**Background**

Vehicle body plants and their line builders need a floor-mounted six-axis industrial robot arm that spot-welds, carries body panels and tends presses. They buy in framework contracts and fit the arm into lines whose floor plates, tool changers and drive cabinets already exist. The maker machines and assembles heavy machinery. It cannot finish hardened gear teeth, and its deburring tumbler takes pieces up to 300 mm long.

**Goals**

- Carry 210 kg, with the load's centre of gravity 200 mm ahead of the tool flange and 240 mm off its axis.
- Reach 2,696 mm from the base's turning axis to the wrist's centre.
- Bring the wrist's centre from floor level up to 2.7 m.
- Leave no dead sector: the base axis turns through at least 360°.
- Turn at 90°/s or more on the three main axes, and 110°/s or more on the wrist axes.
- Return to a taught point within ±0.1 mm.

**Constraints**

- 1,000 arms a year, at a factory cost of about €30,000 each without the cabinet.
- At most 1,250 kg, lifted by the plant's truck with forks of 150 × 60 mm.
- Feet within a 920 mm square; the cable connections may stand out behind.
- Floor plates have M24 anchors in each corner at 280/370, 325/325 and 370/280 mm from the turning axis.
- Tool interface: ISO 9409-1-160-11-M12.
- Supply: 400 V from drives in a separate cabinet.
- The arm holds its load when power fails, and its main axes cannot overrun their travel if the control fails.
- IP65, 10 to 45 °C, with weld spatter and coolant.

---

**What 210 kg asks of each axis**

1. **Link lengths.** The shoulder axis (A2) lies 350 mm ahead of the base axis (A1) and 675 mm up. The link arm is 1,150 mm long. The wrist's centre lies 1,200 mm ahead of the elbow (A3) and 41 mm below it. With the link arm at its forward limit, 5° above horizontal, reach is 350 + 1,150 cos 5° + 1,201 = 2,696 mm.

2. **Holding torques.** The load weighs 2,060 N, and its centre lies √(440² + 240²) = 501 mm from the wrist's centre.
   - A4 and A5: 2,060 × 0.501 = 1,030 Nm
   - A6: 2,060 × 0.24 = 490 Nm
   - A3: 2,060 × 1.702 = 3,510 Nm, and an estimated 1,150 Nm from forearm and wrist
   - A2: 2,060 × 2.85 = 5,870 Nm, and an estimated 4,000 to 4,700 Nm from the arm itself

**An arm that must stretch straight**

3. **An open chain.** A parallelogram would move the elbow's motor and reducer, 74 kg, down to the shoulder. But it goes dead when link arm and forearm line up, which is within about 5° of where the full reach lies. It would need longer links, a second bar and more bearings. I put the A3 drive at the elbow.

4. **Iron below, aluminium above.** Base, column and link arm are ductile iron, for stiffness. The forearm and most wrist housings are A356 aluminium, because their mass loads A3 and A2. The slim wrist neck stays iron: its section of 98 over 74 mm sees 3,500 Nm / 62,400 mm³ = 56 MPa at peak torque, close to what cast aluminium bears in fatigue. Welded links would cost hours of labour on every arm; at 1,000 a year patterns pay.

**Gas holds up more than half the weight**

5. **A counterbalance on A2.** A 27 Nm motor gives 27 × 252.9 × 0.75 = 5,120 Nm at A2, half of what full reach asks. A motor of twice the size would be a third type, with a larger reducer. A cylinder that pulls on the link arm costs less.

6. **Gas, not a steel spring.** The cylinder has a bore of 56 and a rod of 36 mm, so 14.5 cm² of working area. It pulls with 25 kN at 176 bar when the arm is upright, and with 32 kN at an estimated 219 bar after 214 mm of stroke. On a lever of 197 mm that is 6,200 Nm, which leaves 3,700 to 4,400 Nm for the drive. A spring with so flat a force would already be stretched by about 880 mm at rest. A fast stroke at 55 °C reaches an estimated 296 bar; the oil side is rated 400 bar and has a burst disc.

**Six drives from two motors**

7. **Cycloidal reducers with their own bearings.** Each reducer also holds the joint's bearings; only at A5 does a needle bearing on the fork's other side share the load. Planetary gears would need separate large bearings, and their play would count against ±0.1 mm. The main axes share a 27 Nm motor and the wrist axes an 11 Nm one, all with brakes that close without power.

| Axis | Ratio | Torque at 75 % | Reducer rating | Speed |
|---|---|---|---|---|
| A1 | 257 | 5,200 Nm | 7,000 Nm | 105°/s |
| A2 | 253 | 5,120 Nm | 7,000 Nm | 107°/s |
| A3 | 236 | 4,790 Nm | 4,900 Nm | 114°/s |
| A4 | 224 | 1,840 Nm | 1,500 Nm | 136°/s |
| A5 | 233 | 1,920 Nm | 1,500 Nm | 129°/s |
| A6 | 131 | 1,080 Nm | 900 Nm | 206°/s |

8. **Wrist motors at the back.** A3 needs about 4,660 of its 4,790 Nm. Two 12 kg motors at the wrist's centre, not behind the elbow, would add 24 × 9.81 × 1.51 = 355 Nm and overload it. So the A4 and A5 motors sit on the forearm's rear face and drive long shafts. The A6 motor sits inside the forearm, behind the wrist.

9. **Tubes for those shafts.** They turn at up to 5,070 rpm over 936 mm between splines. A solid 20 mm bar would whirl at about 2,800 rpm. A 42 × 1.5 mm tube reaches about 8,000 rpm on rigid ends, and an estimated 7,400 on real ones.

10. **Nested wrist drives.** The A5 drive passes through the hollow A4 reducer as a tube, and the A6 shaft runs inside that tube. Mitre gears turn both drives at the wrist's centre. The control cancels the motion that one axis passes to the next.

**More than one turn, with a hard stop**

11. **A stop that slides.** With a fixed stop, the 40 mm dog, two 22 mm buffers and a 40 mm stop would take 124 mm of the circle at radius 285, or 25°. I let the stop slide ±90 mm, which gives ±185°. The estimated crash load of 230 kN is shared between the stop plate and a trough in the base.

12. **Cables through the middle.** The A1 motor stands 187.5 mm off the axis and drives a hollow centre gear, so the cables pass through a guard tube of 139 mm bore. The resolver converter rides on the column, so one data cable crosses A1 instead of six resolver cables. A free run of 2,300 mm takes the twist at 80° a metre. From the column a hose runs along the link arm to the forearm.

**Keeping oil in and coolant out**

13. Lip seals close the turning joints and O-rings the round faces that hold oil; three joints that are not round take liquid sealant. The connector box, converter box and forearm hatch have gaskets.

**Making**

- Large castings: sand-cast with 4 mm of stock, then milled on a gantry. Base, column, link arm, forearm and neck do not fit the tumbler, and square edges can cut a fitter's hands. So their open milled faces get a 0.5 mm chamfer, for a little more time on the gantry. Milled edges that lie in the cast skin, or barely above it, are filed by hand, and so are those of the forearm's face for the A3 reducer and of the neck's pad for the gauge holder.
- A2 and A3: motor and reducer pilots are fine-bored to H6, because a long pinion runs between them.
- Gears: turned, hobbed and case-hardened here, with 0.04 mm left on each flank. A gear shop hones them.
- Connecting shafts: welded here, straightened and balanced outside.
- Plates: laser-cut. Stop dog and eyes: flame-cut and milled.
- Bought: motors, reducers, mitre and side gears, bearings, seals, accumulators and connectors.

**Assembly and service**

1. Fit guard tube and sliding stop to the base; ream the stop plate's dowel holes through plate and base.
2. Bolt the A1 reducer under the column, lower it, and drive the carrier screws from below.
3. Add the converter box and A1 motor, then link arm and forearm, each with its reducer and then its motor.
4. Build the wrist on a bench and bolt it on; add the head.
5. Slide in the connecting shafts and the rear motors.
6. Pin on the counterbalance.
7. Draw in the finished cable set; clamps and grommets are split to close round it.
8. Fill the gear chambers and zero each axis with its gauge.

The rear motors slide off their splines, and the A6 plugs are reached through the hatch. To change the A1 reducer, the robot must be lifted off the floor.

**Check against the brief**

- Load: not shown yet, and to be tested. By calculation the other axes hold it; A3 is the tightest, with about 3 % to spare on estimated masses. Servo motors are usually rated at 40 °C and give less at 45 °C, which can use that up. Forearm and wrist must be weighed from the model, and the motor's maker asked for its torque at 45 °C; if that falls short, A3 needs a higher ratio or a lighter forearm.
- Reach: met, 2,696 mm.
- Height: met, from 675 + 1,150 sin 5° − 1,201 = −426 mm, below the floor, to 675 + 1,150 + 1,201 = 3,026 mm.
- Base turn: met, 370° of the 360° asked.
- Speeds: met, 105°/s at least on main axes and 129°/s on the wrist, where 90 and 110°/s are asked.
- Repeatability and IP65: to be tested.
- Weld spatter: not shown. A hose covers the cables along the arm, and bellows the piston rod, but the cables at the motors lie bare. Their jackets, hose and bellows must be tried with spatter and coolant.
- Mass: 1,111 kg as drawn, within the limit; to be worked out again once the iron walls have grown.
- Forks: met, openings 76 mm high and at least 167 mm wide for forks of 150 × 60 mm.
- Feet and anchors: met, 830 mm square within 920 mm, with 26 mm holes at the three given places in each corner.
- Tool flange: met, eleven M12 threads and a 12 mm pin hole on a 160 mm circle, round a 100 mm centring bore.
- 400 V supply: met, six 400 V motors on drives in the cabinet.
- Power failure: a brake on every axis; holding is to be tested.
- Overrun: to be tested. A1, A2, A3 and A5 have hard stops with buffers. A4 and A6 have software limits only. After a crash A1 must be zeroed again.
- Temperature: to be tested. The counterbalance reaches an estimated 296 of its 400 bar at 55 °C.
- Cost: not costed; parts and hours must still be added up against €30,000. Two motor sizes, the counterbalance and sand castings serve it.
- Other weak spots: the cable turn flexes on a radius of about 120 mm, only eight times the thickest cable. The cable's maker must confirm that it lasts at this radius and twist, or the turn must be made wider. The iron castings miss the fatigue margin that they need: they see an estimated ±150 MPa against a fatigue limit of 170. A margin of 13 % is too thin where a fracture drops arm and load: before release their walls must grow where the stress peaks, until a new strength calculation shows the margin usual for such castings. That costs mass, of which 1,250 − 1,111 = 139 kg is free, and in the link arm also some of the 5,120 − 4,400 = 720 Nm that A2 has left. The neck has no room to grow between the drives inside it and the head that swings past. Its 56 MPa is a third of the fatigue limit, but the calculation must still cover its notches. How thick the walls must be at each peak has still to be worked out; the model below shows them before they grow.

design.py (build123d, millimetres) builds the pieces and their assembly, and ends with product, the parts list, where each made piece names the folder of its shop programs. Its other words: bodies: what moves as one, the first standing still; joins: how the copies of a body hold; joints: a tree, each at 0 in the pose drawn; stops: copies that meet at the end of a range; loops: pins that close a linkage; couples: gears, screws, belts and cables; followers: pushed along until they touch; springs: their two ends; order: each copy with the way it comes from, and how far; show: about six seconds of the product at work; stands: false if it is held, hung or bolted down; mounted: what a wall, door or bench holds; pushed: stays until it is moved on; yearly: how many are made in a year; spec: the ratings, loads, sizes and flows of such a product; drives: what moves each axis; tools: tool points with their payload; harnesses: wires and cables with their ends, holds and runs, cut to length; tolerances: datums, sizes and fits that matter, by piece. Part 1 of 5:

FILE: design.py
"""Six-axis industrial robot: 210 kg payload, 2696 mm reach.

Each link has a frame of its own, with X along the link (forward on base and column) and Y to the robot's left.
"""

import math
from functools import cache
from types import SimpleNamespace as Sizes
from typing import NamedTuple

from build123d import *


# ---------------------------------------------------------------- kinds of sizes

WAYS = {"+X": (1, 0, 0), "-X": (-1, 0, 0), "+Y": (0, 1, 0), "-Y": (0, -1, 0), "+Z": (0, 0, 1), "-Z": (0, 0, -1)}
PITCH = {3: 0.5, 4: 0.7, 5: 0.8, 6: 1, 8: 1.25, 10: 1.5, 12: 1.75, 16: 2}
CLEARANCE = {3: 3.4, 4: 4.5, 5: 5.5, 6: 6.6, 8: 9, 10: 11, 12: 13.5, 16: 17.5}
SCREW_HEAD = {3: 5.5, 4: 7, 5: 8.5, 6: 10, 8: 13, 10: 16, 12: 18, 16: 24}  # ISO 4762
STOCK = 4  # left on the large castings for machining
LIGHT_STOCK = 3  # on the wrist's castings
DRAFT = 1.5
LEAD_IN = 0.5  # chamfer on seats, spigots and shaft ends
EDGE_BREAK = 0.5  # round the milled faces of castings that are too large to tumble
DRILL_POINT, JIG_DRILL_POINT = 140, 118
BACKLASH = 0.08  # taken off each tooth, in modules
LIGHT_PRESS, PRESS, SLIP = 0.01, 0.02, -0.04  # on a shaft's diameter: under a bearing, under a hub, in a pilot
PUSH = 0.01  # play of a push fit: a bearing's standing ring, a ground pin or shank
CENTRED = -0.02
SQUEEZE = 0.14  # seals are drawn free: this share of their section gives when they are fitted


class Screws(NamedTuple):
    """A pattern of socket cap screws, class 12.9, set with thread locker; grip is what they clamp."""
    size: int
    length: float
    grip: float
    spots: tuple


class Holes(NamedTuple):
    """Holes that go down from a plane. kind: drilled, jig-drilled, reamed, bored, tapped, tapped through, or sunk (flat-bottomed)."""
    name: str
    plane: Plane
    d: float
    depth: float
    spots: tuple = ((0, 0),)
    kind: str = "drilled"
    pitch: float = 0


class Recess(NamedTuple):
    """A round cut that stands on a plane. cored: the hole that is there before; island: a spigot that stays; mouth: height of a seat's or spigot's lead-in."""
    name: str
    plane: Plane
    d: float
    height: float
    cored: float = 0
    island: float = 0
    mouth: float = 0


class Flat(NamedTuple):
    """An open face, milled down to a plane."""
    name: str
    plane: Plane
    length: float
    width: float
    height: float


class Groove(NamedTuple):
    """A groove of diameter d, cut from the side into a bore or a mantle; it stands on its plane."""
    name: str
    plane: Plane
    bore: float
    d: float
    width: float


class Cone(NamedTuple):
    """A long lead-in under a plane, which closes a seal on its way into a bore of diameter d; the angle is to the axis."""
    name: str
    plane: Plane
    d: float
    depth: float
    angle: float


class Ring(NamedTuple):
    """An O-ring in a rebate of diameter d under a joint face; the mating face squeezes it by a quarter."""
    plane: Plane
    bore: float
    cord: float
    d: float


class Key(NamedTuple):
    """DIN 6885 A; depth is that of its seat in the shaft."""
    width: float
    height: float
    length: float
    depth: float


def on(way, x=0, y=0, z=0):
    """The plane at a point that looks one of the six ways."""
    return Plane((x, y, z), WAYS["+Z" if way[1] == "X" else "+X"], WAYS[way])


def polar(radius, angle):
    return radius * math.cos(math.radians(angle)), radius * math.sin(math.radians(angle))


def circle_of(d, count):
    return tuple(polar(d / 2, (k + 0.5) * 360 / count) for k in range(count))


def both_sides(*spots):
    return tuple((x, side * y) for x, y in spots for side in (1, -1))


def corners_of(x, y):
    return both_sides((x, y), (-x, y))


def radial(plane, radius, angle):
    """The plane on a round body's mantle, looking outward."""
    return Plane(plane.location * Rot(0, 0, angle) * Pos(radius, 0, 0) * Rot(0, 90, 0))


def tangential(plane, radius, angle, sense):
    """The plane through a round body's axis, looking round it one way or the other."""
    return Plane(plane.location * Rot(0, 0, angle) * Pos(radius, 0, 0) * Rot(-90 * sense, 0, 0))


def clearance(name, plane, screws, depth=None):
    return Holes(name, plane, CLEARANCE[screws.size], (depth or screws.grip) + 1, screws.spots)


def tapped(name, plane, screws, through=0):
    pitch = PITCH[screws.size]
    depth = through or math.ceil(screws.length - screws.grip + 1.5 * pitch)
    return Holes(name, plane, screws.size, depth, screws.spots, "tapped through" if through else "tapped", pitch)


def sunk(name, under_heads, screws, height):
    return Holes(name, under_heads.offset(height), SCREW_HEAD[screws.size] + 1, height, screws.spots, "sunk")


def rebate_depth(cord):
    return round(0.76 * cord, 1)


def rebate(ring, cored, name="rebate for an O-ring"):
    return Recess(name, ring.plane.offset(-rebate_depth(ring.cord)), ring.d, rebate_depth(ring.cord), cored=cored)


def mouth_of(cone):
    return cone.d + 2 * cone.depth * math.tan(math.radians(cone.angle))


def pilot(d):
    """The bore for a bought unit's spigot, with room for the scatter of both."""
    return d + (0.16 if d > 220 else 0.1)


def sealed_pilot(axis, ring, depth, cored, d=0):
    return rebate(ring, cored), Recess(f"pilot of the {axis} case", ring.plane.offset(-depth), d or pilot(ring.bore), depth, cored=cored, mouth=depth - rebate_depth(ring.cord))


def oil_port(plane, size, depth):
    """For a DIN 906 plug."""
    return Holes("oil port", plane.offset(2), size, depth + 2, kind="tapped through", pitch=PLUG_PITCH[size])


def deep_oil_port(plane, size, passage, depth):
    return Holes("oil port", plane, size, 14, kind="tapped", pitch=PLUG_PITCH[size]), Holes("oil port", plane, passage, depth, kind="jig-drilled")


def gauge_port(plane):
    return Holes("gauge cartridge", plane, CARTRIDGE.thread, CARTRIDGE.stud, kind="tapped through", pitch=CARTRIDGE.pitch)


def zero_notch(plane):
    """A drill's point, 6 across and 2 deep, with a rim lower than the gauge pin's chamfer: at the mastering angle the pin slides down one flank and up the other."""
    return Holes("zero notch", plane, 6, 0.15, kind="jig-drilled")


def gauge_over(notch):
    """The seat of the cartridge that faces a notch."""
    return notch.offset(CARTRIDGE.gap + CARTRIDGE.tip + CARTRIDGE.stud)


def holder_foot(notch, way):
    """The face that a gauge holder stands on, looking that way, to bring its cartridge over a notch."""
    return Plane(gauge_over(notch).offset(-CARTRIDGE.stud / 2).origin - Vector(WAYS[way]) * HOLDER.reach, notch.z_dir, WAYS[way])


def dowel_holes(plane, dowel, spots):
    return Holes("dowel holes", plane, dowel.d, dowel.length / 2, spots, "reamed")


def buffer_port(plane, stud=8):
    return Holes("buffer stud", plane, stud, 1.5 * stud + 2, kind="tapped", pitch=PITCH[stud])


# ---------------------------------------------------------------- axes

SHOULDER_X, SHOULDER_Z = 350, 675
LINK_LENGTH = 1150
ELBOW_RISE = 41  # A3 lies this far above A4
FOREARM_LENGTH = 1200
FLANGE_X = 240
POSE = {"A1": 0, "A2": -108, "A3": 97, "A4": 0, "A5": 6, "A6": 0}
TRAVEL = {"A1": (-185, 185), "A2": (-140, -5), "A3": (-120, 155), "A4": (-350, 350), "A5": (-122.5, 122.5), "A6": (-350, 350)}
MASTERING = {"A2": -60, "A3": 20}  # the other axes are mastered at 0

ROBOT = Rot(0, 0, -90)
LINK = ROBOT * Pos(SHOULDER_X, 0, SHOULDER_Z) * Rot(0, POSE["A2"], 0)
FOREARM = LINK * Pos(LINK_LENGTH, 0, 0) * Rot(0, POSE["A3"], 0) * Pos(0, 0, -ELBOW_RISE)
NECK = FOREARM * Pos(FOREARM_LENGTH, 0, 0)
HEAD = NECK * Rot(0, POSE["A5"], 0)

# ---------------------------------------------------------------- bought units

LARGE_MOTOR = Sizes(flange=192, corner_d=244, plate=16, pilot=180, fit=CENTRED, spigot=4, body=168, notch=64, length=240, cap=22, stator_d=148, rotor_d=94,
                    shaft=40, bearing=(40, 68, 15), bore=24, bore_depth=40, key=Key(8, 7, 25, 4), screws=Screws(12, 35, 16, circle_of(215, 4)))
SMALL_MOTOR = Sizes(flange=126, corner_d=156, plate=12, pilot=110, fit=SLIP, spigot=3.5, body=120, notch=38, length=226, cap=18, stator_d=96, rotor_d=58,
                    shaft=25, bearing=(25, 47, 12), bore_depth=30, screws=Screws(8, 30, 12, circle_of(130, 4)))
SOCKET = Sizes(d=23, foot=26, rise=19, reach=34)  # M23 angled receptacle
POWER_SOCKET = Sizes(d=40, foot=42, rise=29, reach=40)  # M40, on the large motors
LARGE_MOTOR.sockets, SMALL_MOTOR.sockets = ((24, -24), (74, 24)), ((28, -19), (66, 19))  # power, resolver: from the rear end, across
SPLINE = Sizes(module=0.8, teeth=16, d=14.4, bore=11.4, neck=10.6)
# A carrier is centred by its pilot and clocked by one diamond pin, whose two lands let its hole lie 0.14 nearer to the axis or further off
DOWEL = Sizes(d=10, length=24, land=2, waist=7)
STOP_DOWEL = Sizes(d=16, length=50)  # ISO 8734

# Cycloidal reducers, measured from the carrier's mounting face: two stages on A1 to A3, one in the wrist
A1_UNIT = Sizes(length=150, start=43, flange=(43, 120), nose_d=484, flange_d=484, spigot_d=420, hub_d=400, race_d=396, ball=22, bore=146,
                case_screws=Screws(12, 100, 77, circle_of(452, 24)), carrier_screws=Screws(16, 55, 30, circle_of(310, 16)),
                pins=68, pin_d=9, pin_circle=378, throw=1.9, crank_d=62, module=2, sun=94, planet=44, gears=(152, 168))
A2_UNIT = Sizes(length=122, start=18, flange=(18, 40), nose_d=410, flange_d=410, spigot_d=360, hub_d=316, race_d=336, ball=20, bore=42,
                case_screws=Screws(12, 45, 22, circle_of(384, 24)), carrier_screws=Screws(16, 50, 28, circle_of(274, 16)),
                pins=52, pin_d=10, pin_circle=318, throw=2.2, crank_d=60, module=1.25, sun=22, planet=107, gears=(125, 140))
A3_UNIT = Sizes(length=100, start=15, flange=(15, 36), nose_d=316, flange_d=316, spigot_d=272, hub_d=232, race_d=252, ball=17, bore=36,
                case_screws=Screws(10, 45, 21, circle_of(294, 24)), carrier_screws=Screws(12, 50, 28, circle_of(196, 16)),
                pins=52, pin_d=8, pin_circle=238, throw=1.6, crank_d=46, module=1.25, sun=19, planet=86, gears=(102, 116))
WRIST_SCREWS = Screws(10, 180, 152, both_sides(*(polar(108, 90 + side * (16 + 12.5 * k)) for side in (1, -1) for k in range(5))))
WRIST_UNIT_SCREWS = Screws(10, 100, 77, both_sides((0, 108)))  # keep the wrist together while it is off the arm
A4_UNIT = Sizes(length=84, start=4, flange=(38, 68), nose_d=196, flange_d=236, spigot_d=194, hub_d=166, race_d=180, ball=13, bore=62,
                pins=72, pin_d=4, pin_circle=172, throw=0.8, crank_d=26, eccentric=76, posts=60,
                case_screws=WRIST_SCREWS._replace(spots=WRIST_SCREWS.spots + WRIST_UNIT_SCREWS.spots), carrier_screws=Screws(8, 30, 16, circle_of(142, 16)))
# The A5 case's screws bear on the aluminium drum cover, and are tightened to 27 Nm only
A5_UNIT = Sizes(length=96, start=8, flange=(72, 90), nose_d=180, flange_d=212, spigot_d=180, hub_d=152, race_d=166, ball=13, bore=50,
                pins=74, pin_d=3.6, pin_circle=158, throw=0.7, crank_d=26, eccentric=62, posts=54,
                case_screws=Screws(8, 50, 34, circle_of(197, 24)), carrier_screws=Screws(12, 35, 18, both_sides(*(polar(62, 28 + 19 * k) for k in range(5)))))
A6_UNIT = Sizes(length=66, start=13, flange=(13, 36), nose_d=200, flange_d=200, spigot_d=164, hub_d=138, race_d=150, ball=10, bore=30,
                pins=132, pin_d=1.8, pin_circle=142, throw=0.35, crank_d=24, eccentric=42, posts=45,
                case_screws=Screws(8, 40, 23, circle_of(182, 12)), carrier_screws=Screws(8, 25, 11, circle_of(119, 16)))
A1_UNIT.fit = A4_UNIT.fit = A5_UNIT.fit = A6_UNIT.fit = SLIP
A2_UNIT.fit = A3_UNIT.fit = CENTRED  # play and run-out of motor's and reducer's pilot leave the pinion 0.04 off the axis, of the 0.1 that its teeth have room for
A1_UNIT.dowels = ((-155, 0),)  # lines up the screws' holes
A5_UNIT.dowels = (polar(62, 150),)  # where the neck leaves no room for screws; the ten screws hold 4800 Nm by friction
RIM_NOTCH = Sizes(width=28, floor=220, height=38)  # milled in the A1 case's rim, between its screws
CENTRE_GEAR = Sizes(module=2.5, teeth=133, pinion=17, span=(171, 196), collar=156, bore=166)
LARGE_MITRE = Sizes(module=2.5, teeth=26, face=11, bore=32, hub_d=46, back=56, recess=(40, 34), key=Key(6, 6, 14, 3.5))
SMALL_MITRE = Sizes(module=2.25, teeth=18, face=9, bore=12, hub_d=20, back=32, recess=(20, 15), key=Key(4, 4, 14, 2.5))
PLUG_PITCH = {10: 1, 18: 1.5}
CARTRIDGE = Sizes(thread=10, pitch=1, stud=12, across=22, height=8, tip=4, gap=3, travel=4.65)  # its pin stands out by tip, clears the next link by gap, and meets the notch after travel
PROBE_THREAD = Sizes(d=20, pitch=1, length=9.5)  # M20x1, for the mastering probe, a dial gauge's holder or the cap
GAUGE_CAP = Sizes(d=24, depth=9, top=2)
GAUGE_SPRING = Sizes(wire=0.5, d=6, coils=10, free=21, fitted=17)
HOLDER = Sizes(length=48, width=34, reach=39, screws=Screws(5, 60, 48, both_sides((0, 12))))  # for the wrist's cartridges
BUFFER = Sizes(d=38, height=22)
CLAMP = Sizes(width=88, height=68, length=30, bore=50, insert=39, spots=both_sides((0, 35)))  # DIN 3015 block clamp
CLAMP_SCREWS = Screws(6, 80, CLAMP.height, CLAMP.spots)
INNER_CLAMP_SCREWS = Screws(6, 90, 28, CLAMP.spots)  # from behind, through the near half into the far one
CLAMP_NUT = 20  # length of the inserts in that half

# ---------------------------------------------------------------- base

BASE_HALF, FOOT_HEIGHT, SKIRT_Z, BASE_WALL, BASE_TOP = 415, 32, 12, 14, 225
# height, fall toward the front, reach of the bowed front and rear, corner x, half width
BASE_ROWS = [(SKIRT_Z, 0, 356, 208, 410), (192, 0.06, 250, 138, 395), (205, 0.06, 236, 128, 381), (213, 0.06, 219, 108, 262)]
ROOF_UNDERSIDE = Plane((0, 0, BASE_ROWS[-1][0] - BASE_WALL), z_dir=(BASE_ROWS[-1][1], 0, 1))
HAUNCH = [(174, 4), (188, -10, 10), (222, -10, 60), (320, 4)]  # radius, height over the roof's underside: a ring that carries the A1 seat into the walls
FOOT = [(BASE_HALF, 292, 25), (296, BASE_HALF, 25), (226, BASE_HALF, 12), (170, 330), (300, 150), (372, 186), (BASE_HALF, 246, 25)]
ANCHOR_SPOTS = corners_of(280, 370) + corners_of(325, 325) + corners_of(370, 280)  # for M24
TUNNEL = [(92, 205, 20), (92, 378, 20), (168, 372, 20), (168, 205, 20)]  # z, y: for a fork-lift truck
NICHE = [(214, -52, 10), (214, 52, 10), (345, 135), (345, -135)]
NICHE_Z = 100
TOWER_TOP, TOWER_HALF, TOWER_FRONT = 300, 133, -318
PANEL = Plane(Pos(-388, 0, 165) * Rot(0, 10, 0) * on("-X").location)  # the tower's leaning back
A1_SEAT = on("+Z", z=BASE_TOP)
GUARD = Sizes(bore=139, d=145, flange_d=160, flange=6, length=238)
GUARD_RING = Ring(A1_SEAT, 155, 2.5, GUARD.flange_d)
# The trailing stop ends in its plate's slot above the buffer and in the base's trough below it: each takes half of a crash's 230 kN
STOP = Sizes(x=-285, length=40, width=40, tenon=24, drop=74, travel=90, plate=25, play=1)
TROUGH = Sizes(top=240, depth=16, wall=10, play=0.8)
STOP_DOWELS = both_sides((-340, 68))
STOP_PLATE_SCREWS = Screws(10, 40, STOP.plate, both_sides((-342, 35), (-342, 100)))
STOP_CAP_SCREWS = Screws(10, 35, 20, both_sides((0, 11)))
# The dog's finger runs on at its full height into a notch of the A1 case, and two low keys stand in further notches: a crash passes by their flanks,
# not by the screws
DOG = Sizes(inner=203, outer=256, bow=200, sweep=42, back=164, plate=24, reach=306, half=20, height=48, blend=11, buffer_x=285, key=12, key_angle=30, play=0.15)
DOG_SCREWS = Screws(12, 120, A1_UNIT.case_screws.grip + DOG.plate, tuple(s for s in A1_UNIT.case_screws.spots if s[0] > 170))
RING_SCREWS = A1_UNIT.case_screws._replace(spots=tuple(s for s in A1_UNIT.case_screws.spots if s not in DOG_SCREWS.spots))
DOG_BUFFERS = [on(way, DOG.buffer_x, side * DOG.half, DOG.height / 2) for way, side in (("+Y", 1), ("-Y", -1))]
BOX = Sizes(width=240, height=256, depth=130, lip=28, sheet=3, lid=2, gasket=3, gap=2)
BASE_WINDOW, BOX_WINDOW = (92, 144), (64, 116)  # for the cables and their plugs
BOX_SCREWS = Screws(8, 16, BOX.sheet, corners_of(90, 85))
BOX_LID_SCREWS = Screws(5, 12, BOX.lid, both_sides((-105, 110), (0, 110), (105, 110)))
RIVET_BUSH = Sizes(shank=8, d=11, length=14, thread=12)  # closed at its end
MOTOR_INLET, DATA_INLET, EARTH_STUD = (0, -10), (30, 45), (-30, 45)  # on the lid: to the left, down; the cabinet's earth lead goes between the stud's two nuts
INLET_SCREWS = Screws(4, 16, BOX.lid + 10, corners_of(65, 16))  # Han 24 B bulkhead housing: 32 x 130
INLET_PITCH, ENTRY_PITCH = 16, 18
CABLE_D = {"A1": 15, "A2": 15, "A3": 15, "A4": 10, "A5": 10, "A6": 10, "signal": 6.8}
BASE_CLAMP = on("+Z", -240, 0, 100)
TRAY_SEAT = on("-Z", z=SKIRT_Z)  # the cables' loop round A1 lies on a tray
TRAY_SHEET, TRAY_LINER = 2, 2  # steel, and the acetal that the loop glides on
TRAY_SCREWS = Screws(6, 12, TRAY_SHEET + TRAY_LINER, both_sides((-402, 80), (0, 402), (362, 60)))
A1_NOTCH = on("-Z", 268)  # under the stop dog
DOG_Z = BASE_TOP + A1_UNIT.flange[0] - DOG.plate
BASE_GAUGE = gauge_over(A1_NOTCH.offset(-DOG_Z))
BASE_LUG = [(203, 194), (249, 212, 4), (250, 225), (284, 225, 3), (283, 237, 3), (240, 237, 3), (238, 227), (203, 227)]  # x, z: over the niche
LUG_WIDTH = 28
DRAIN = Sizes(x=180, y=34, d=10)  # the A1 oil runs from the output seal down through carrier and base to a plug in the niche
BASE_PLUG = on("+X", 220, DRAIN.y, 206)
DRAIN_RING = Ring(on("+Z", DRAIN.x, DRAIN.y, BASE_TOP), 14, 2.5, 19)
BASE_CUTS = [
    *[Flat("sole", on("-Z", x, y), 270, 290, STOCK) for x, y in corners_of(292, 282)],
    Holes("anchor holes", on("-Z"), 26, FOOT_HEIGHT + 1, ANCHOR_SPOTS, "sunk"),
    Holes("locating pin holes", on("-Z"), 16, FOOT_HEIGHT + 1, ((312, 362), (362, -312)), "reamed"),
    sunk("spot faces of the carrier screws", on("-Z", z=BASE_TOP - A1_UNIT.carrier_screws.grip), A1_UNIT.carrier_screws, 8),
    Recess("rim of the A1 seat", A1_SEAT.offset(3), 430, STOCK, cored=138),
    Recess("pilot of the A1 carrier", A1_SEAT, pilot(A1_UNIT.hub_d), 3, cored=138, mouth=3),
    Recess("seat of the guard tube", A1_SEAT.offset(-GUARD.flange), GUARD.flange_d, GUARD.flange, cored=138, mouth=GUARD.flange),
    clearance("carrier screws", A1_SEAT, A1_UNIT.carrier_screws),
    dowel_holes(A1_SEAT, DOWEL, A1_UNIT.dowels),
    Holes("rebate round the drain", DRAIN_RING.plane, DRAIN_RING.d, rebate_depth(DRAIN_RING.cord), kind="sunk"),
    Holes("drain", DRAIN_RING.plane, DRAIN.d, 22),
    *deep_oil_port(BASE_PLUG, 18, DRAIN.d, 42),
    Flat("top of the tower", on("+Z", -342, 0, TOWER_TOP), 70, 280, STOCK),
    tapped("stop plate screws", on("+Z", z=TOWER_TOP), STOP_PLATE_SCREWS),
    dowel_holes(on("+Z", z=TOWER_TOP), STOP_DOWEL, STOP_DOWELS),
    tapped("connector box screws", PANEL, BOX_SCREWS),
    clearance("clamp screws", BASE_CLAMP, INNER_CLAMP_SCREWS),
    tapped("tray screws", TRAY_SEAT, TRAY_SCREWS),
    gauge_port(BASE_GAUGE),
    Holes("threads in the niche", on("+Z", z=NICHE_Z), 8, BASE_WALL, both_sides((270, 36)), "tapped through", PITCH[8]),
]
BASE_RIMS = [on("-Z"), A1_SEAT.offset(3), on("+Z", z=TOWER_TOP)]  # milled faces whose edges a hand meets

# ---------------------------------------------------------------- rotating column

COLUMN_Z = BASE_TOP + A1_UNIT.flange[1]
DECK_Z, CEILING_Z, CHEEK_Y = 448, 430, 9
# x, right side, left side below, left side above, bottom, top
COLUMN_ROWS = [(-513, -150, 66, 66, 594, 626), (-505, -165, 86, 86, 572, 648), (-485, -170, 106, 106, 543, 668), (-445, -170, 130, 130, 505, 678),
               (-350, -170, 178, 178, 430, 674), (-240, -170, 214, 212, 374, 674), (-120, -170, 230, 228, 358, 690), (0, -170, 235, 228, 358, 720),
               (120, -165, 228, 196, 358, 778), (240, -125, 212, 136, 370, 860), (350, -92, 186, 110, 410, 890), (425, -80, 164, 104, 453, 876),
               (490, -80, 144, 105, 508, 838), (536, -80, 128, 108, 566, 783), (558, -80, 119, 111, 619, 731), (564, -80, 115, 112, 654, 696)]
TURRET = [(0, COLUMN_Z - STOCK), (242, COLUMN_Z - STOCK), (242, 408, 50), (200, 454, 60), (0, 454)]
OPEN_SIDE = [(-388, 950), (-386, 540, 40), (-338, 463, 20), (-262, 463, 20), (-236, DECK_Z, 20), (336, DECK_Z, 5), (336, 340), (600, 340), (600, 950)]  # x, z: room for link arm and hose
BALANCE_RELIEF = [(403, -260), (403, -216, 8), (452, -196), (452, -260)]  # z, y: the counterbalance dips here
WELL = [(-475, -135, 8), (-475, 88, 8), (-270, 186, 200), (-60, 210, 300), (80, 186, 30), (80, -20), (-60, -135)]
WELL_FLOOR = [(-480, 960), (-480, 570), (-392, 532, 40), (-341, 462, 16), (-296, 462, 16), (-270, DECK_Z, 16), (90, DECK_Z), (90, 960)]
BOWL = [(524, 850, 172), (524, 502, 172), (104, 464, 56), (104, 718, 80), (272, 850, 172)]  # x, z: round the A2 motor
GEAR_CHAMBER = [(0, 330), (206, 330), (206, 380), (200, 396), (184, CEILING_Z, 12), (82, CEILING_Z), (82, 449), (76, 449), (76, 460), (0, 460)]  # radius, z
SUMP_SIDE = [(-302, CEILING_Z, 5), (-215, 390, 60), (225, 390, 60), (318, 418, 5), (318, CEILING_Z, 5)]  # x, z: the chamber reaches fore and aft
SUMP_WEB = [(330, 34), (203, 34, 24), (203, -22, 24), (330, -22)]  # x, y: carries the cheek down through the sump to the A1 ring
SUMP_PLAN = [(-310, -146, 20), (-310, 162, 20), (-130, 202, 100), (120, 198, 100), (330, 160, 20), *SUMP_WEB, (330, -74, 20), (130, -140, 100)]
SUMP_POCKET = [(128, 404), (280, 412), (412, 462, 5), (128, 446, 12)]  # x, z: under the bowl
A1_MOTOR_SEAT = on("+Z", -CENTRE_GEAR.module * (CENTRE_GEAR.teeth + CENTRE_GEAR.pinion) / 2, 0, 470)
A2_SEAT = on("-Y", SHOULDER_X, 12, SHOULDER_Z)
A2_MOTOR_SEAT = on("+Y", SHOULDER_X, 40, SHOULDER_Z)
CABLE_PORT = on("+X", 60, 108, 650)
BALANCE_Y = -245
REAR_PIVOT = on("-Y", -445, -212, 610)
PIVOT_BORE = Sizes(d=40, depth=80, keeper=62)
KEEPER_SCREW = Screws(10, 70, 48, ((0, 0),))  # from the column's rear, across into the pivot pin
KEEPER_SEAT = radial(REAR_PIVOT.offset(-PIVOT_BORE.keeper), PIVOT_BORE.d / 2 + KEEPER_SCREW.grip, 180)
TUB_CLAMP = on("-Y", -170, 184, 574)
BRACKET_SEAT = on("+Z", -310, -135, 464)
BRACKET_SCREWS = Screws(10, 30, 12, ((-2, 0), (32, 0)))
RDC_SEAT = Plane((-472, -26, 622), (0, 1, 0), (1, 0, 0))
RDC = Sizes(length=204, width=92, depth=42, wall=8, floor=6, post=16, lid=2, board=(148, 68), board_x=-17, memory=(26, 56), memory_x=76, socket_y=20,
            socket_pitch=20, socket=12, gasket=1, gap=0.8)  # resolver converter and data memory
RDC_SCREWS = Screws(6, 20, RDC.floor, ((-60, 0), (40, 0)))
RDC_LID_SCREWS = Screws(4, 12, RDC.lid + RDC.gap, both_sides((-96, 40), (0, 41.5), (96, 40)))
BOARD_SCREWS = Screws(3, 8, 1.6, both_sides((-69.5, 29.5), (69.5, 29.5)) + ((0, 7),))
MEMORY_SCREWS = Screws(3, 8, 1.6, both_sides((0, 23)))
RDC_SOCKETS = tuple((RDC.socket_pitch * (k - 3), RDC.socket_y) for k in range(7))
A2_NOTCH_RADIUS, FOOT_LUG_Y, FOOT_LUG_WIDTH = 238, -52, 42
COLUMN_GAUGE = gauge_over(on("+Y", SHOULDER_X, FOOT_LUG_Y + FOOT_LUG_WIDTH / 2, SHOULDER_Z + A2_NOTCH_RADIUS))
SHOULDER_PAD = on("+Z", SHOULDER_X, 42, 895)
COLUMN_LUG = [(878, 42), (895, 42), (895, -12, 3), (928, -12, 3), (928, -24, 3), (886, -24, 3), (886, 11), (878, 11)]  # z, y
COLUMN_LUG_WIDTH = 40
REAR_STOP = Sizes(x=129, width=46, side=[(663, -74, 4), (664, 8, 8), (678, 10), (678, 14), (520, 14), (625, -74, 8)])  # z, y: a buttress, 80 MPa at 170 kN
TAIL_PADS = [on("+Z", -440, y, 684) for y in (-150, 112)]
COLUMN_PLUGS = [on("+Z", 40, -140, DECK_Z), radial(on("+Z", z=391), 241, -75)]
A1_CASE_RING, A2_CARRIER_RING = Ring(on("-Z", z=COLUMN_Z), A1_UNIT.spigot_d, 3, 428), Ring(A2_SEAT, 60, 2.5, 65)
COLUMN_CUTS = [
    Recess("face on the A1 case", on("-Z", z=COLUMN_Z), 490, STOCK, cored=410),
    *sealed_pilot("A1", A1_CASE_RING, 32, 410),
    tapped("A1 case screws", on("-Z", z=COLUMN_Z), A1_UNIT.case_screws),
    Recess("seat of the guard tube's seal", on("-Z", z=CEILING_Z + 12), 170, 12, cored=162, mouth=12),
    Flat("face for the A1 motor", A1_MOTOR_SEAT, 198, 198, STOCK),
    Recess("pilot of the A1 motor", A1_MOTOR_SEAT.offset(-5), LARGE_MOTOR.pilot, 5, cored=50, mouth=5),
    Recess("seat of the A1 pinion's seal", A1_MOTOR_SEAT.offset(-14), 72, 9, cored=50, mouth=9),
    tapped("A1 motor screws", A1_MOTOR_SEAT, LARGE_MOTOR.screws),
    Recess("rim of the A2 seat", A2_SEAT.offset(3.5), 350, STOCK, cored=238),
    Recess("pilot of the A2 carrier", A2_SEAT, A2_UNIT.hub_d, 3.5, cored=236, mouth=3.5),
    Recess("face round the A2 pinion", A2_SEAT, 92, 3.5 + STOCK, cored=40),
    rebate(A2_CARRIER_RING, 40, "rebate round the A2 pinion"),
    clearance("A2 carrier screws", A2_SEAT, A2_UNIT.carrier_screws, 33),
    Recess("face of the rear pivot", REAR_PIVOT, 110, STOCK, cored=32),
    Recess("bore of the rear pivot", REAR_PIVOT.offset(-PIVOT_BORE.depth), PIVOT_BORE.d, PIVOT_BORE.depth, cored=32, mouth=PIVOT_BORE.depth),
    Recess("face for the A2 motor", A2_MOTOR_SEAT, 306, STOCK, cored=160),
    Recess("pilot of the A2 motor", A2_MOTOR_SEAT.offset(-5), LARGE_MOTOR.pilot, 5, cored=160, mouth=5),
    Recess("seat of the A2 pinion's seal", A2_MOTOR_SEAT.offset(-13), 52, 8, cored=40, mouth=7),
    tapped("A2 motor screws", A2_MOTOR_SEAT, LARGE_MOTOR.screws, through=28),
    tapped("clamp screws", TUB_CLAMP, CLAMP_SCREWS),
    tapped("hose bracket screws", BRACKET_SEAT, BRACKET_SCREWS),
    tapped("converter box screws", RDC_SEAT, RDC_SCREWS),
    oil_port(COLUMN_PLUGS[0], 18, 18),
    oil_port(COLUMN_PLUGS[1], 18, 44),
    gauge_port(COLUMN_GAUGE),
    *[Holes("pad threads", plane, 10, 16, kind="tapped", pitch=PITCH[10]) for plane in (*TAIL_PADS, SHOULDER_PAD)],
    clearance("pivot keeper screw", KEEPER_SEAT, KEEPER_SCREW, KEEPER_SCREW.grip + 2),
]
A1_MOTOR_PAD = (196, 44)  # side, corner radius
COLUMN_RIMS = [(on("-Z", z=COLUMN_Z), 2 * TURRET[1][0]), (REAR_PIVOT, 93)]  # round milled faces whose edges a hand meets, and their diameters

# ---------------------------------------------------------------- link arm

LINK_WALL = 11
# x, outer face, inner face, y and reach of the front ridge, y and reach of the rear ridge
LINK_ROWS = [(-80, -356, -60, -180, 186, -300, 270), (0, -370, -46, -200, 216, -300, 272), (75, -383, -52, -226, 208, -298, 246),
             (150, -394, -84, -255, 193, -296, 208), (225, -402, -128, -278, 178, -296, 181), (300, -408, -156, -292, 165, -299, 165),
             (450, -415, -184, -305, 145, -305, 145), (600, -415, -196, -308, 132, -308, 132), (750, -409, -194, -303, 128, -303, 128),
             (900, -394, -188, -290, 134, -290, 134), (1030, -370, -184, -272, 147, -272, 147), (1150, -334, -184, -255, 155, -255, 155),
             (1189, -320, -184, -248, 150, -248, 150), (1226, -305, -184, -241, 134, -241, 134), (1257, -291, -184, -235, 110, -235, 110),
             (1282, -278, -184, -230, 78, -230, 78), (1297, -270, -184, -226, 42, -226, 42), (1301, -268, -184, -225, 20, -225, 20)]
FLUTE_ROWS, FLUTE_DEPTH = [(240, -412, 12), (340, -413, 34), (530, -417, 44), (720, -414, 34), (830, -411, 12)], 8  # x, y, half width
LINK_MOUTH = [(-130, 310), (30, 310), (30, 264), (-72, 264, 62), (-72, 150, 50), (55, 85, 90), (88, -80, 110), (30, -192, 40), (-40, -240), (-130, -240)]  # x, z
LINK_EYE = [(1272, 122, 120), (1272, -122, 120), (1080, -122, 100), (1000, -45, 50), (1000, 45, 50), (1080, 122, 100)]  # x, z: the open head
FOOT_CUP = [(0, 24), (212, 24), (212, 66, 100), (201, 197, 9), (184, 197, 6), (177, 188, 6), (150, 194, 30), (128, 206, 30), (0, 206)]  # radius, -y
FOOT_ROOM = [(0, 10), (176, 10), (176, 66), (190, 80, 10), (186, 168, 14), (120, 190, 30), (0, 190)]
A2_CASE_SEAT = on("+Y", 0, A2_SEAT.origin.Y - A2_UNIT.flange[1], 0)
A3_SEAT = on("+Y", LINK_LENGTH, -178, 0)
ROD_PIVOT = on("-Y", -10, -326, 200)
ROD_SLOT = [(-130, 310), (215, 310), (40, 199), (40, 110), (-130, 110)]  # x, z
ROD_SLOT_WIDTH = 46
ROD_PIN_SCREWS = Screws(6, 20, 8, circle_of(60, 4))
ROD_PIN_BORES = ((42, 107), (35, 142))  # diameter and depth: the first ends in the inner cheek, under the spacer
LINK_CLAMPS = [Plane(Pos(x, y, 0) * Rot(0, 0, lean) * on("+Y").location) for x, y, lean in ((205, -376, -6), (870, -374, 7))]
FOOT_BUFFERS = [tangential(on("-Y", 0, FOOT_LUG_Y, 0), radius, angle, sense) for radius, angle, sense in ((236, -90, -1), (242, 35, 1))]
ELBOW_STOP_RADIUS = 195
LINK_PLUGS = [on("-Y", -70, -206, z) for z in (55, -55)]  # A2 takes 5.4 l of oil: up to the upper plug, with the link arm at its forward limit
LINK_DRAIN = on("-X", -206, -120, 0)  # lowest when the link arm stands upright
A2_NOTCH = Plane(Rot(0, -MASTERING["A2"], 0) * on("+Y", 0, FOOT_LUG_Y + FOOT_LUG_WIDTH / 2, A2_NOTCH_RADIUS).location)
A3_NOTCH_RADIUS, ELBOW_RIB_Y = 189, -158
LINK_GAUGE = gauge_over(on("-Y", LINK_LENGTH + A3_NOTCH_RADIUS, ELBOW_RIB_Y, 0))
LINK_EAR = [(135, -188), (159, -180, 3), (161, -165, 3), (204, -165, 3), (204, -177, 3), (172, -177), (171, -200, 10), (135, -218)]  # x from A3, y
CUP_RIB = [(-196, 150), (-200, 186, 14), (-140, 216, 40), (20, 216, 10), (50, 200), (-130, 196), (-186, 178)]  # x, -y: across the foot's cup
LINK_PADS = [Plane(Pos(x, y, z) * Rot(0, -lean, 0)) for x, y, z, lean in ((880, -290, 138, 4), (1020, -268, 151, 6))]  # on the rear edge, for a tool's hoses
A2_CASE_RING = Ring(A2_CASE_SEAT, A2_UNIT.spigot_d, 2.5, 367)
LINK_CUTS = [
    *[oil_port(plane, 18, 16) for plane in LINK_PLUGS],
    oil_port(LINK_DRAIN, 18, 19),
    Recess("face on the A2 case", A2_CASE_SEAT, 430, STOCK, cored=350),
    *sealed_pilot("A2", A2_CASE_RING, 44, 350),
    tapped("A2 case screws", A2_CASE_SEAT, A2_UNIT.case_screws),
    Recess("rim of the A3 seat", A3_SEAT.offset(3), 270, STOCK, cored=110),
    Recess("pilot of the A3 carrier", A3_SEAT, pilot(A3_UNIT.hub_d), 3, cored=150, mouth=3),
    clearance("A3 carrier screws", A3_SEAT, A3_UNIT.carrier_screws, 31),
    sunk("spot faces of the A3 carrier screws", on("-Y", LINK_LENGTH, A3_SEAT.origin.Y - A3_UNIT.carrier_screws.grip, 0), A3_UNIT.carrier_screws, 6),
    Recess("face for the rod pin", ROD_PIVOT, 76, 44, cored=24),
    *[Holes("bore of the rod pin", ROD_PIVOT, d, depth, kind="bored") for d, depth in ROD_PIN_BORES[::-1]],
    tapped("rod pin screws", ROD_PIVOT, ROD_PIN_SCREWS),
    *[clearance("clamp screws", plane, INNER_CLAMP_SCREWS) for plane in LINK_CLAMPS],
    *[buffer_port(plane) for plane in FOOT_BUFFERS],
    *[Holes("pad threads", plane, 6, 9, ((-14, 0), (14, 0)), "tapped", PITCH[6]) for plane in LINK_PADS],
    zero_notch(A2_NOTCH),
    gauge_port(LINK_GAUGE),
]
LINK_RIMS = [(A2_CASE_SEAT, 2 * FOOT_CUP[1][0]), (A3_SEAT.offset(3), 256)]  # round milled faces whose edges a hand meets, and their diameters

# ---------------------------------------------------------------- forearm

FOREARM_WALL, FOREARM_REAR, FOREARM_FRONT, WRIST_D = 13, -196, 760, 236
# x, right, left, bottom, top, fullness (2 is an ellipse)
SPINE_ROWS = [(FOREARM_REAR - STOCK, -68, 68, -172, 180, 6), (-100, -68, 68, -166, 190, 5), (0, -68, 68, -158, 192, 4.5), (110, -68, 68, -150, 180, 4),
              (220, -66, 66, -140, 154, 3.4), (340, -62, 62, -129, 132, 3), (470, -55, 55, -118, 116, 2.6), (600, -40, 40, -98, 94, 2.2)]
TUBE_ROWS = [(110, -125, 40, -8, 118, 3), (220, -122, 54, -35, 114, 3), (340, -120, 80, -82, 112, 2.6), (470, -119, 103, -114, 117, 2.2),
             (600, -118, 116, -118, 118, 2), (FOREARM_FRONT + STOCK, -118, 118, -118, 118, 2)]
# A pad and a long ledge on the tube's right shoulder: height, and plan (x, y)
LEDGES = [(106, [(200, -56), (200, -113), (352, -110, 10), (352, -56)]), (87, [(340, -70), (340, -111), (480, -104, 900), (750, -76), (750, -70)])]
LEDGE_SEAT = on("+Z", 420, -97, LEDGES[1][0])
ELBOW = on("-Y", 0, 0, ELBOW_RISE)
A3_CASE_SEAT = ELBOW.offset(-A3_SEAT.origin.Y - A3_UNIT.flange[1])
A3_MOTOR_SEAT = on("+Y", 0, 70, ELBOW_RISE)
BARREL = [(0, 32), (128, 32), (146, 62), (158, 112, 60), (158, 146), (0, 146)]  # radius, -y
BARREL_ROOM = [(0, 48), (123, 48, 6), (126, 76), (131, 76), (132, 150), (0, 150)]
WRIST_SPUR = Sizes(module=1.5, pinion=27, wheel=85, width=18)
SHAFT_Z = WRIST_SPUR.module * (WRIST_SPUR.pinion + WRIST_SPUR.wheel) / 2  # the connecting shafts lie above and below A4
REAR_MOTOR_SEATS = [on("-X", FOREARM_REAR, 0, z) for z in (SHAFT_Z, -SHAFT_Z)]
ELBOW_STOPS = (-10, 44.5)
ELBOW_RIB, ELBOW_RIB_ROOM = [(20, 166), (104, 220), (-ELBOW_RIB_Y, 218)], [(64, 178), (108, 204), (140, 203)]  # -y, radius
ELBOW_BUFFERS = [tangential(ELBOW.offset(138), ELBOW_STOP_RADIUS, angle, sense) for angle, sense in zip(ELBOW_STOPS, (-1, 1))]
LOAD_PADS = [on("+Z", -170, 0, 208), on("+Z", 205, 0, 198), on("-Z", 40, 0, -228)]  # for the 50 kg that the forearm may carry
FOREARM_CLAMPS = [Plane(Pos(305, -20, 149) * Rot(0, 0, 115)), Plane((225, 74, 20), WAYS["-Z"], WAYS["+Y"])]
FOREARM_PORT = on("+Y", 312, 100, -10)  # the A6 motor's cables go in here, between the connecting shafts
PORT = Sizes(d=44, depth=14, cables=((9, CABLE_D["A6"]), (-9, CABLE_D["signal"])))
HATCH_SEAT = on("+Y", 505, 120, 0)  # a hand reaches the A6 motor's plugs here
HATCH = Sizes(length=190, width=116, radius=34, rim=18, cover=3, gasket=1, gap=0.8)
HATCH_SCREWS = Screws(5, 14, HATCH.cover + HATCH.gap, corners_of(86, 24) + corners_of(34, 49))
A3_NOTCH = Plane(ELBOW.location * Pos(*polar(A3_NOTCH_RADIUS, MASTERING["A3"]), -ELBOW_RIB_Y))
A3_SEAL_SEAT = ELBOW.offset(31)  # the lip runs 8 from the end of the pinion's land
FOREARM_PLUGS = [radial(ELBOW.offset(69), 147, angle) for angle in (76, 104)]  # A3 takes 1.2 l of oil, which leaves a quarter of its chamber to air
A3_CASE_RING = Ring(A3_CASE_SEAT, A3_UNIT.spigot_d, 2.5, 279)
FOREARM_CUTS = [
    Recess("face for the wrist", on("+X", FOREARM_FRONT), 244, STOCK, cored=186),
    Recess("pilot of the wrist", on("+X", FOREARM_FRONT - 56), 198, 56, cored=186, mouth=56),
    tapped("wrist screws", on("+X", FOREARM_FRONT), WRIST_SCREWS),
    Flat("face for the rear motors", on("-X", FOREARM_REAR), 380, 150, STOCK),
    *[Recess("pilot of a rear motor", plane.offset(-5), pilot(SMALL_MOTOR.pilot), 5, cored=88, mouth=5) for plane in REAR_MOTOR_SEATS],
    *[tapped("rear motor screws", plane, SMALL_MOTOR.screws) for plane in REAR_MOTOR_SEATS],
    Recess("face on the A3 case", A3_CASE_SEAT, 322, 16, cored=260),
    *sealed_pilot("A3", A3_CASE_RING, 65, 260, A3_UNIT.spigot_d),
    Recess("seat of the A3 pinion's seal", A3_SEAL_SEAT, 52, 17, cored=46, mouth=17),
    tapped("A3 case screws", A3_CASE_SEAT, A3_UNIT.case_screws),
    Recess("face for the A3 motor", A3_MOTOR_SEAT, 256, STOCK, cored=90),
    Recess("pilot of the A3 motor", A3_MOTOR_SEAT.offset(-5), LARGE_MOTOR.pilot, 5, cored=90, mouth=5),
    Recess("port for the A6 motor's cables", FOREARM_PORT.offset(-48), PORT.d, 48, cored=PORT.d - 2 * STOCK - 2, mouth=48),
    tapped("A3 motor screws", A3_MOTOR_SEAT, LARGE_MOTOR.screws),
    *[Holes("load pad threads", plane, 12, 20, both_sides((0, 36)), "tapped", PITCH[12]) for plane in LOAD_PADS],
    *[Holes("load pad pin hole", plane, 8, 12, kind="jig-drilled") for plane in LOAD_PADS],
    Holes("ledge threads", LEDGE_SEAT, 6, 9, ((-14, 0), (14, 0)), "tapped", PITCH[6]),
    *[tapped("clamp screws", plane, CLAMP_SCREWS) for plane in FOREARM_CLAMPS],
    *[buffer_port(plane) for plane in ELBOW_BUFFERS],
    *[oil_port(plane, 10, 23) for plane in FOREARM_PLUGS],
    Flat("face for the hatch", HATCH_SEAT, HATCH.length + 6, HATCH.width + 6, STOCK),
    tapped("hatch screws", HATCH_SEAT, HATCH_SCREWS),
    zero_notch(A3_NOTCH),
]
FOREARM_RIMS = [on("-X", FOREARM_REAR), on("+X", FOREARM_FRONT), A3_MOTOR_SEAT, HATCH_SEAT]  # milled faces whose edges a hand meets

# ---------------------------------------------------------------- wrist: rear housings, in the forearm's frame

WRIST_SEAM, GEAR_WALL_X = 835, 807
A4_SEAT = on("-X", 950)
A4_CASE_SEAT = on("+X", A4_SEAT.origin.X - A4_UNIT.flange[1])
A6_MOTOR_SEAT = on("-X", FOREARM_FRONT - 5)
PINION_X, PINION_BEARING_X = 712, 782
PINION_BEARING = (20, 47, 20.6)  # 3204, double row
A4_WHEEL_X, A5_WHEEL_X = 844, 810
HOUSING_PLUGS = [radial(on("+X", 820), WRIST_D / 2, angle) for angle in (0, 180)]
CROSS_BEARING = (15, 32, 9)  # 6002
A6_BEARING_X, SHIM = 773, 1  # one such bearing locates the A6 shaft; shims go from one side of it to the other to set the mitre gears
A4_CASE_RING = Ring(A4_CASE_SEAT, A4_UNIT.spigot_d, 2.5, 201)
# Three joints that are not round take liquid flange sealant: the wrist's seam, the gear case on the head and the oval cover; the film is left out
REAR_HOUSING_CUTS = [
    Recess("face on the gear ring", on("+X", WRIST_SEAM), 250, LIGHT_STOCK, cored=140),
    Recess("pilot of the gear ring", on("+X", WRIST_SEAM - 5), 150, 5, cored=140, mouth=5),
    *[cut for z in (SHAFT_Z, -SHAFT_Z) for cut in (
        Recess("room for a pinion", on("+X", GEAR_WALL_X, 0, z), 50, WRIST_SEAM - GEAR_WALL_X),
        Holes("way for a pinion shaft", on("+X", GEAR_WALL_X, 0, z), 30, 56, kind="sunk"),
        Recess("seat of a pinion's bearing", on("+X", PINION_BEARING_X, 0, z), 47, 25, cored=30, mouth=25),
        Groove("circlip groove", on("+X", PINION_BEARING_X + PINION_BEARING[2], 0, z), 47, 49.5, 1.85))],
    clearance("wrist screws", on("+X", WRIST_SEAM), WRIST_SCREWS, 78),
    tapped("unit screws", on("+X", WRIST_SEAM), WRIST_UNIT_SCREWS),
    Recess("face for the A6 motor", A6_MOTOR_SEAT, 210, LIGHT_STOCK),
    Recess("spigot in the forearm", on("-X", FOREARM_FRONT), 250, 8, island=198 + 3 * SLIP, mouth=5),
    Holes("way for the A6 shaft", A6_MOTOR_SEAT, 28, 35, kind="sunk"),
    Recess("pilot of the A6 motor", A6_MOTOR_SEAT.offset(-4), pilot(SMALL_MOTOR.pilot), 4, cored=28, mouth=4),
    Recess("seat of the A6 shaft's seal", A6_MOTOR_SEAT.offset(-12), 35, 8, cored=28, mouth=8),
    Recess("seat of the A6 shaft's bearing", on("-X", A6_BEARING_X + CROSS_BEARING[2]), CROSS_BEARING[1] + PUSH, 15, cored=28, mouth=15),
    Groove("circlip groove", on("-X", A6_BEARING_X), CROSS_BEARING[1] + PUSH, 33.7, 1.3),
    *[cut for z in (SHAFT_Z, -SHAFT_Z) for cut in (
        Recess("notch in the spigot", on("-X", FOREARM_FRONT, 0, z), 40, 5, cored=30),
        Recess("seat of a pinion's seal", on("-X", FOREARM_FRONT + 8, 0, z), 35, 8, cored=30, mouth=8))],
    tapped("A6 motor screws", A6_MOTOR_SEAT, SMALL_MOTOR.screws),
    *[oil_port(plane, 10, 10) for plane in HOUSING_PLUGS],
]
GEAR_RING_CUTS = [
    Recess("face on the A4 case", A4_CASE_SEAT, 250, LIGHT_STOCK, cored=186),
    *sealed_pilot("A4", A4_CASE_RING, 17, 136),
    clearance("wrist screws", A4_CASE_SEAT, A4_UNIT.case_screws, 51),
    Recess("end of the spigot", on("-X", WRIST_SEAM - 4), 170, LIGHT_STOCK, cored=130),
    Recess("spigot in the rear housing", on("-X", WRIST_SEAM), 250, 7, island=150 + 3 * SLIP, mouth=4),
    Recess("room for the A4 pinion", on("-X", WRIST_SEAM + 32, 0, SHAFT_Z), 50, 36),
]

# ---------------------------------------------------------------- wrist: neck and head, about the wrist's centre

NECK_SEAT = on("-X", A4_SEAT.origin.X - FOREARM_LENGTH)
NECK_SHAPE = [(0, -256), (93, -256), (93, -231), (63, -231, 4), (55, -165, 300), (49, -95, 300), (46, -20), (0, -20)]  # radius, x
NECK_ROOM = [(0, -260), (32, -260), (32, -190), (37, -184), (37, -22, 8), (0, -22)]
A5_SEAT = on("+Y", 0, 58, 0)
TONGUE_FACE = on("-Y", 0, -60, 0)
TONGUE = [(0, -63), (45, -63), (48, 39, 4), (56, 39), (56, 50), (0, 50)]  # radius, y
TONGUE_FLANGE, NECK_BLEND = [(0, 39), (84, 39, 4), (84, 64), (0, 64)], 14  # the neck blends into this flange
TONGUE_ROOM = [(0, -70), (24, -70), (24, -33), (37, -26), (37, 70), (0, 70)]
QUILL = Sizes(flange_d=90, flange=8, d=70, seat=60, length=194, bore=46)

# Twin-lip seals part the wrist into four chambers, each with plugs and oil of its own: spur gears and A4 reducer; neck and A5 reducer; side gears;
# nose and A6 reducer. The side gears' is filled by a third
QUILL_SEAL, TUBE_SEAL, CROSS_SEAL = (38, 50, 8), (15, 22, 5), (19, 32, 8)
NECK_PLUG = radial(on("+Y"), 46.5, -45)
NECK_RIB = [(-214, -45), (-214, -59), (-190, -63, 30), (-112, -62), (-112, -45)]  # x, y: runs to the A5 gauge holder's pad
TUBE_BEARING = (35, 55, 10)  # 6907
# The fork shares the head's tilt with the A5 reducer: a drawn cup needle bearing and its seal are pressed into the tongue, and run on a hardened sleeve
FORK_BEARING, FORK_SEAL, FORK_SLEEVE = (50, 58, 20), (50, 58, 4), (45, 50, 25)  # HK5020
FORK_BORE_DEPTH = 31  # through into the gear chamber
A4_NOTCH, A5_NOTCH, A6_NOTCH = on("-Z", -249, 0, -93), on("-X", -95, -105, 0), on("+Y", 223, 100, 0)  # in the neck's flange, the gear case, the tool flange
A4_HOLDER, A5_HOLDER, A6_HOLDER = holder_foot(A4_NOTCH, "+X"), holder_foot(A5_NOTCH, "-Y"), holder_foot(A6_NOTCH, "+X")
A4_HOLDER_THREADS = tapped("gauge holder screws", Plane(NECK_SEAT.location.inverse() * A4_HOLDER.location), HOLDER.screws)
NECK_BUFFERS = [Plane(Rot(roll, 0, 0) * Pos(-166, 0, 58)) for roll in (0, 180)]
A4_CARRIER_RING, A5_CARRIER_RING = Ring(NECK_SEAT, 93, 2.5, 98), Ring(A5_SEAT, 82, 2.5, 87)
QUILL_RING = Ring(NECK_SEAT.offset(-QUILL.flange), QUILL.d, 2.5, 77)
NECK_CUTS = [
    Recess("rim of the A4 seat", NECK_SEAT.offset(3), 196, LIGHT_STOCK, cored=62),
    Recess("pilot of the A4 carrier", NECK_SEAT, pilot(A4_UNIT.hub_d), 3, cored=62, mouth=3),
    rebate(A4_CARRIER_RING, 62),
    Recess("room for the quill's flange", NECK_SEAT.offset(-QUILL.flange), QUILL.flange_d + 1, QUILL.flange, cored=62),
    rebate(QUILL_RING, 62),
    Recess("seat of the quill", NECK_SEAT.offset(-66), QUILL.d, 58, cored=62, mouth=58 - rebate_depth(QUILL_RING.cord)),
    clearance("A4 carrier screws", NECK_SEAT, A4_UNIT.carrier_screws, 23),
    Groove("face under the A4 carrier screws", NECK_SEAT.offset(-A4_UNIT.carrier_screws.grip - 8), 186, 127, 8),
    Recess("rim of the A5 seat", A5_SEAT.offset(3), 176, LIGHT_STOCK, cored=72),
    Recess("pilot of the A5 carrier", A5_SEAT, A5_UNIT.hub_d, 3, cored=72, mouth=3),
    rebate(A5_CARRIER_RING, 72),
    clearance("A5 carrier screws", A5_SEAT, A5_UNIT.carrier_screws, 20),
    dowel_holes(A5_SEAT, DOWEL, A5_UNIT.dowels),
    sunk("spot faces of the A5 carrier screws", on("-Y", 0, A5_SEAT.origin.Y - A5_UNIT.carrier_screws.grip, 0), A5_UNIT.carrier_screws, 3),
    Recess("face toward the gear case", TONGUE_FACE, 96, LIGHT_STOCK, cored=46),
    Recess("seat of the fork's bearing and seal", TONGUE_FACE.offset(-FORK_BORE_DEPTH), FORK_BEARING[1] - PRESS, FORK_BORE_DEPTH, cored=46, mouth=FORK_BORE_DEPTH),
    Recess("face for the gauge holder", A5_HOLDER, 50, LIGHT_STOCK),
    tapped("gauge holder screws", A5_HOLDER, HOLDER.screws),
    *[Holes("buffer stud", plane, 6, 10, kind="tapped", pitch=1) for plane in NECK_BUFFERS],
    oil_port(NECK_PLUG, 10, 10),
    zero_notch(A4_NOTCH),
]
NECK_RIMS = [NECK_SEAT.offset(3), A5_SEAT.offset(3), TONGUE_FACE]  # milled faces whose edges a hand meets

SIDE_SPUR = Sizes(module=2, teeth=49, width=16, y=-104, key=Key(5, 5, 12, 3), holes=15, circle=66, angles=(40, 90, 140))
CROSS_X = SIDE_SPUR.module * SIDE_SPUR.teeth  # the second cross shaft lies this far ahead of A5
A6_SEAT = on("-X", FLANGE_X - 20)
A6_CASE_SEAT = on("+X", A6_SEAT.origin.X - A6_UNIT.flange[1])
A5_CASE_SEAT = A5_SEAT.offset(A5_UNIT.flange[0])
CHEEK_SEAT = on("-Y", 0, -52, 0)
FORK_SHOULDER = TONGUE_FACE.offset(2)  # the gear case's face opposite the tongue
DRUM_D = 224
# At the ends of A5 the nose's hollow tip stays clear of the neck; beyond the buffer its solid shoulder comes to lie there
NOSE = [(0, 66), (9, 66, 10), (58, 100, 60), (103, 148, 10), (103, 187), (0, 187)]  # radius, x
NOSE_ROOM = [(0, 76), (22, 76, 12), (24, 126), (50, 140), (78, 150), (79, 190), (0, 190)]
NOSE_PAD = [(70, -14, 10), (70, 14, 10), (96, 46, 14), (150, 46), (150, -46), (96, -46, 14)]  # x, z
BRIDGE_ROWS = [(50, 66, 128, 96), (90, 66, 126, 82), (120, 56, 118, 70), (150, 40, 106, 58), (176, 40, 92, 40)]  # x, inner y, outer y, half height
CHEEK_FACE, CHEEK_D, CHEEK_WALL = on("-Y", 80, -52, 0), 127, 9  # the A6 gear chamber keeps this wall to the gear case's seat
CHEEK_SCREWS = Screws(8, 55, 40, both_sides(*((CROSS_X + x, z) for x, z in (polar(SIDE_SPUR.circle / 2, a) for a in SIDE_SPUR.angles[:2]))))  # reached through the side gear's holes
NOSE_PLUGS = [Plane(Rot(roll, 0, 0) * Pos(130, 0, 86) * Rot(0, -43, 0)) for roll in (0, 180)]  # flush in the cone
A6_CASE_RING = Ring(A6_CASE_SEAT, A6_UNIT.spigot_d, 2, 169.5)
HEAD_CUTS = [
    Recess("face on the A5 case", A5_CASE_SEAT, DRUM_D + 4, LIGHT_STOCK, cored=172),
    Recess("pilot of the A5 case", A5_CASE_SEAT.offset(-67), A5_UNIT.nose_d, 67, cored=172, mouth=67),
    tapped("A5 case screws", A5_CASE_SEAT, A5_UNIT.case_screws),
    Recess("face on the A6 case", A6_CASE_SEAT, 254, LIGHT_STOCK, cored=156),
    *sealed_pilot("A6", A6_CASE_RING, 31, 154),
    tapped("A6 case screws", A6_CASE_SEAT, A6_UNIT.case_screws),
    Recess("face for the gear case", CHEEK_FACE, CHEEK_D, 50),
    Holes("seat of the gear case's spigot", on("-Y", CROSS_X, -52, 0), 45, 41, kind="bored"),
    tapped("gear case screws", CHEEK_SEAT, CHEEK_SCREWS),
    tapped("gauge holder screws", A6_HOLDER, HOLDER.screws),
    *[cut for plane in NOSE_PLUGS for cut in deep_oil_port(plane, 10, 8, 28)],
]

OVAL = [(-95, -84, 77), (-95, 84, 77), (160, 68, 58), (160, -68, 58)]  # x, z: gear case and its cover
COVER_SEAT = on("-Y", 0, -114, 0)
CASE_FLOOR_Y, CASE_RIM_Y = -101, -96
COVER_SCREWS = Screws(6, 16, 7, both_sides((-68, 44), (-2, 69), (66, 64), (134, 50)))
COVER_HEIGHT = 20
COVER_ROWS = [(-2, 0, 0), (12, 1, 7), (COVER_HEIGHT, 27, 40)]  # height, inset, blend: the cover is crowned
COVER_PLUGS = [on("-Y", x, COVER_SEAT.origin.Y - COVER_HEIGHT, z) for x, z in ((-38, 0), (49, -36))]
CROSS_SHAFTS = [on("-Y", x) for x in (0, CROSS_X)]
CROSS_BEARINGS = (36, 86)  # from the middle plane
SPIGOT_END, FORK_STEP_D = -34, 110  # the case steps back round the tongue's end
# x, y and diameter of the face that it stands on, diameter
SPIGOTS = [(0, FORK_SHOULDER.origin.Y, FORK_STEP_D + 2 * LIGHT_STOCK, FORK_SLEEVE[0] + 2 * PRESS), (CROSS_X, CHEEK_SEAT.origin.Y, 140, 45 + 3 * SLIP)]
GEAR_CASE_CUTS = [
    Flat("face for the cover", on("-Y", 32, COVER_SEAT.origin.Y, 0), 270, 180, LIGHT_STOCK),
    *[cut for plane in CROSS_SHAFTS for cut in (
        Holes("way for a cross shaft", plane.offset(102), 28, 72, kind="sunk"),
        Recess("seat of two bearings", plane.offset(CROSS_BEARINGS[0]), CROSS_BEARING[1] + PUSH, 65, cored=28, mouth=65),
        Groove("circlip groove", plane.offset(CROSS_BEARINGS[1] + CROSS_BEARING[2]), CROSS_BEARING[1] + PUSH, 33.7, 1.3))],
    sunk("counterbores of the gear case screws", CHEEK_SEAT.offset(CHEEK_SCREWS.grip), CHEEK_SCREWS, 10),
    clearance("gear case screws", CHEEK_SEAT.offset(CHEEK_SCREWS.grip), CHEEK_SCREWS, 44),
    tapped("cover screws", COVER_SEAT, COVER_SCREWS),
    *[cut for x, foot, face_d, d in SPIGOTS for cut in (  # the fork's bearing centres the case, the second spigot clocks it
        Recess("end of a spigot", on("+Y", x, SPIGOT_END, 0), 60, LIGHT_STOCK, cored=26),
        Recess("spigot", on("+Y", x, foot, 0), face_d, SPIGOT_END - foot, island=d, mouth=SPIGOT_END - foot))],
    zero_notch(A5_NOTCH),
]
COVER_CUTS = [
    Flat("sealing face", on("+Y", 32, COVER_SEAT.origin.Y, 0), 270, 180, 2),
    clearance("cover screws", on("+Y", 0, COVER_SEAT.origin.Y, 0), COVER_SCREWS),
    sunk("counterbores", COVER_SEAT.offset(COVER_SCREWS.grip), COVER_SCREWS, COVER_HEIGHT - COVER_SCREWS.grip),
    *[oil_port(plane, 10, 12) for plane in COVER_PLUGS],
]
DRUM_COVER = [(0, 47), (88, 47, 14), (110, 36, 8), (DRUM_D / 2, -2), (103, -2), (102, 15), (89, 15), (84, 38, 8), (0, 38)]  # as cast
DRUM_PLUGS = [on("+Z", x, 0, 47) for x in (55, -55)]
DRUM_RING = Ring(on("-Z", z=A5_UNIT.length - A5_UNIT.flange[0]), 175, 2.5, A5_UNIT.spigot_d + 0.5)  # on the end of the A5 case
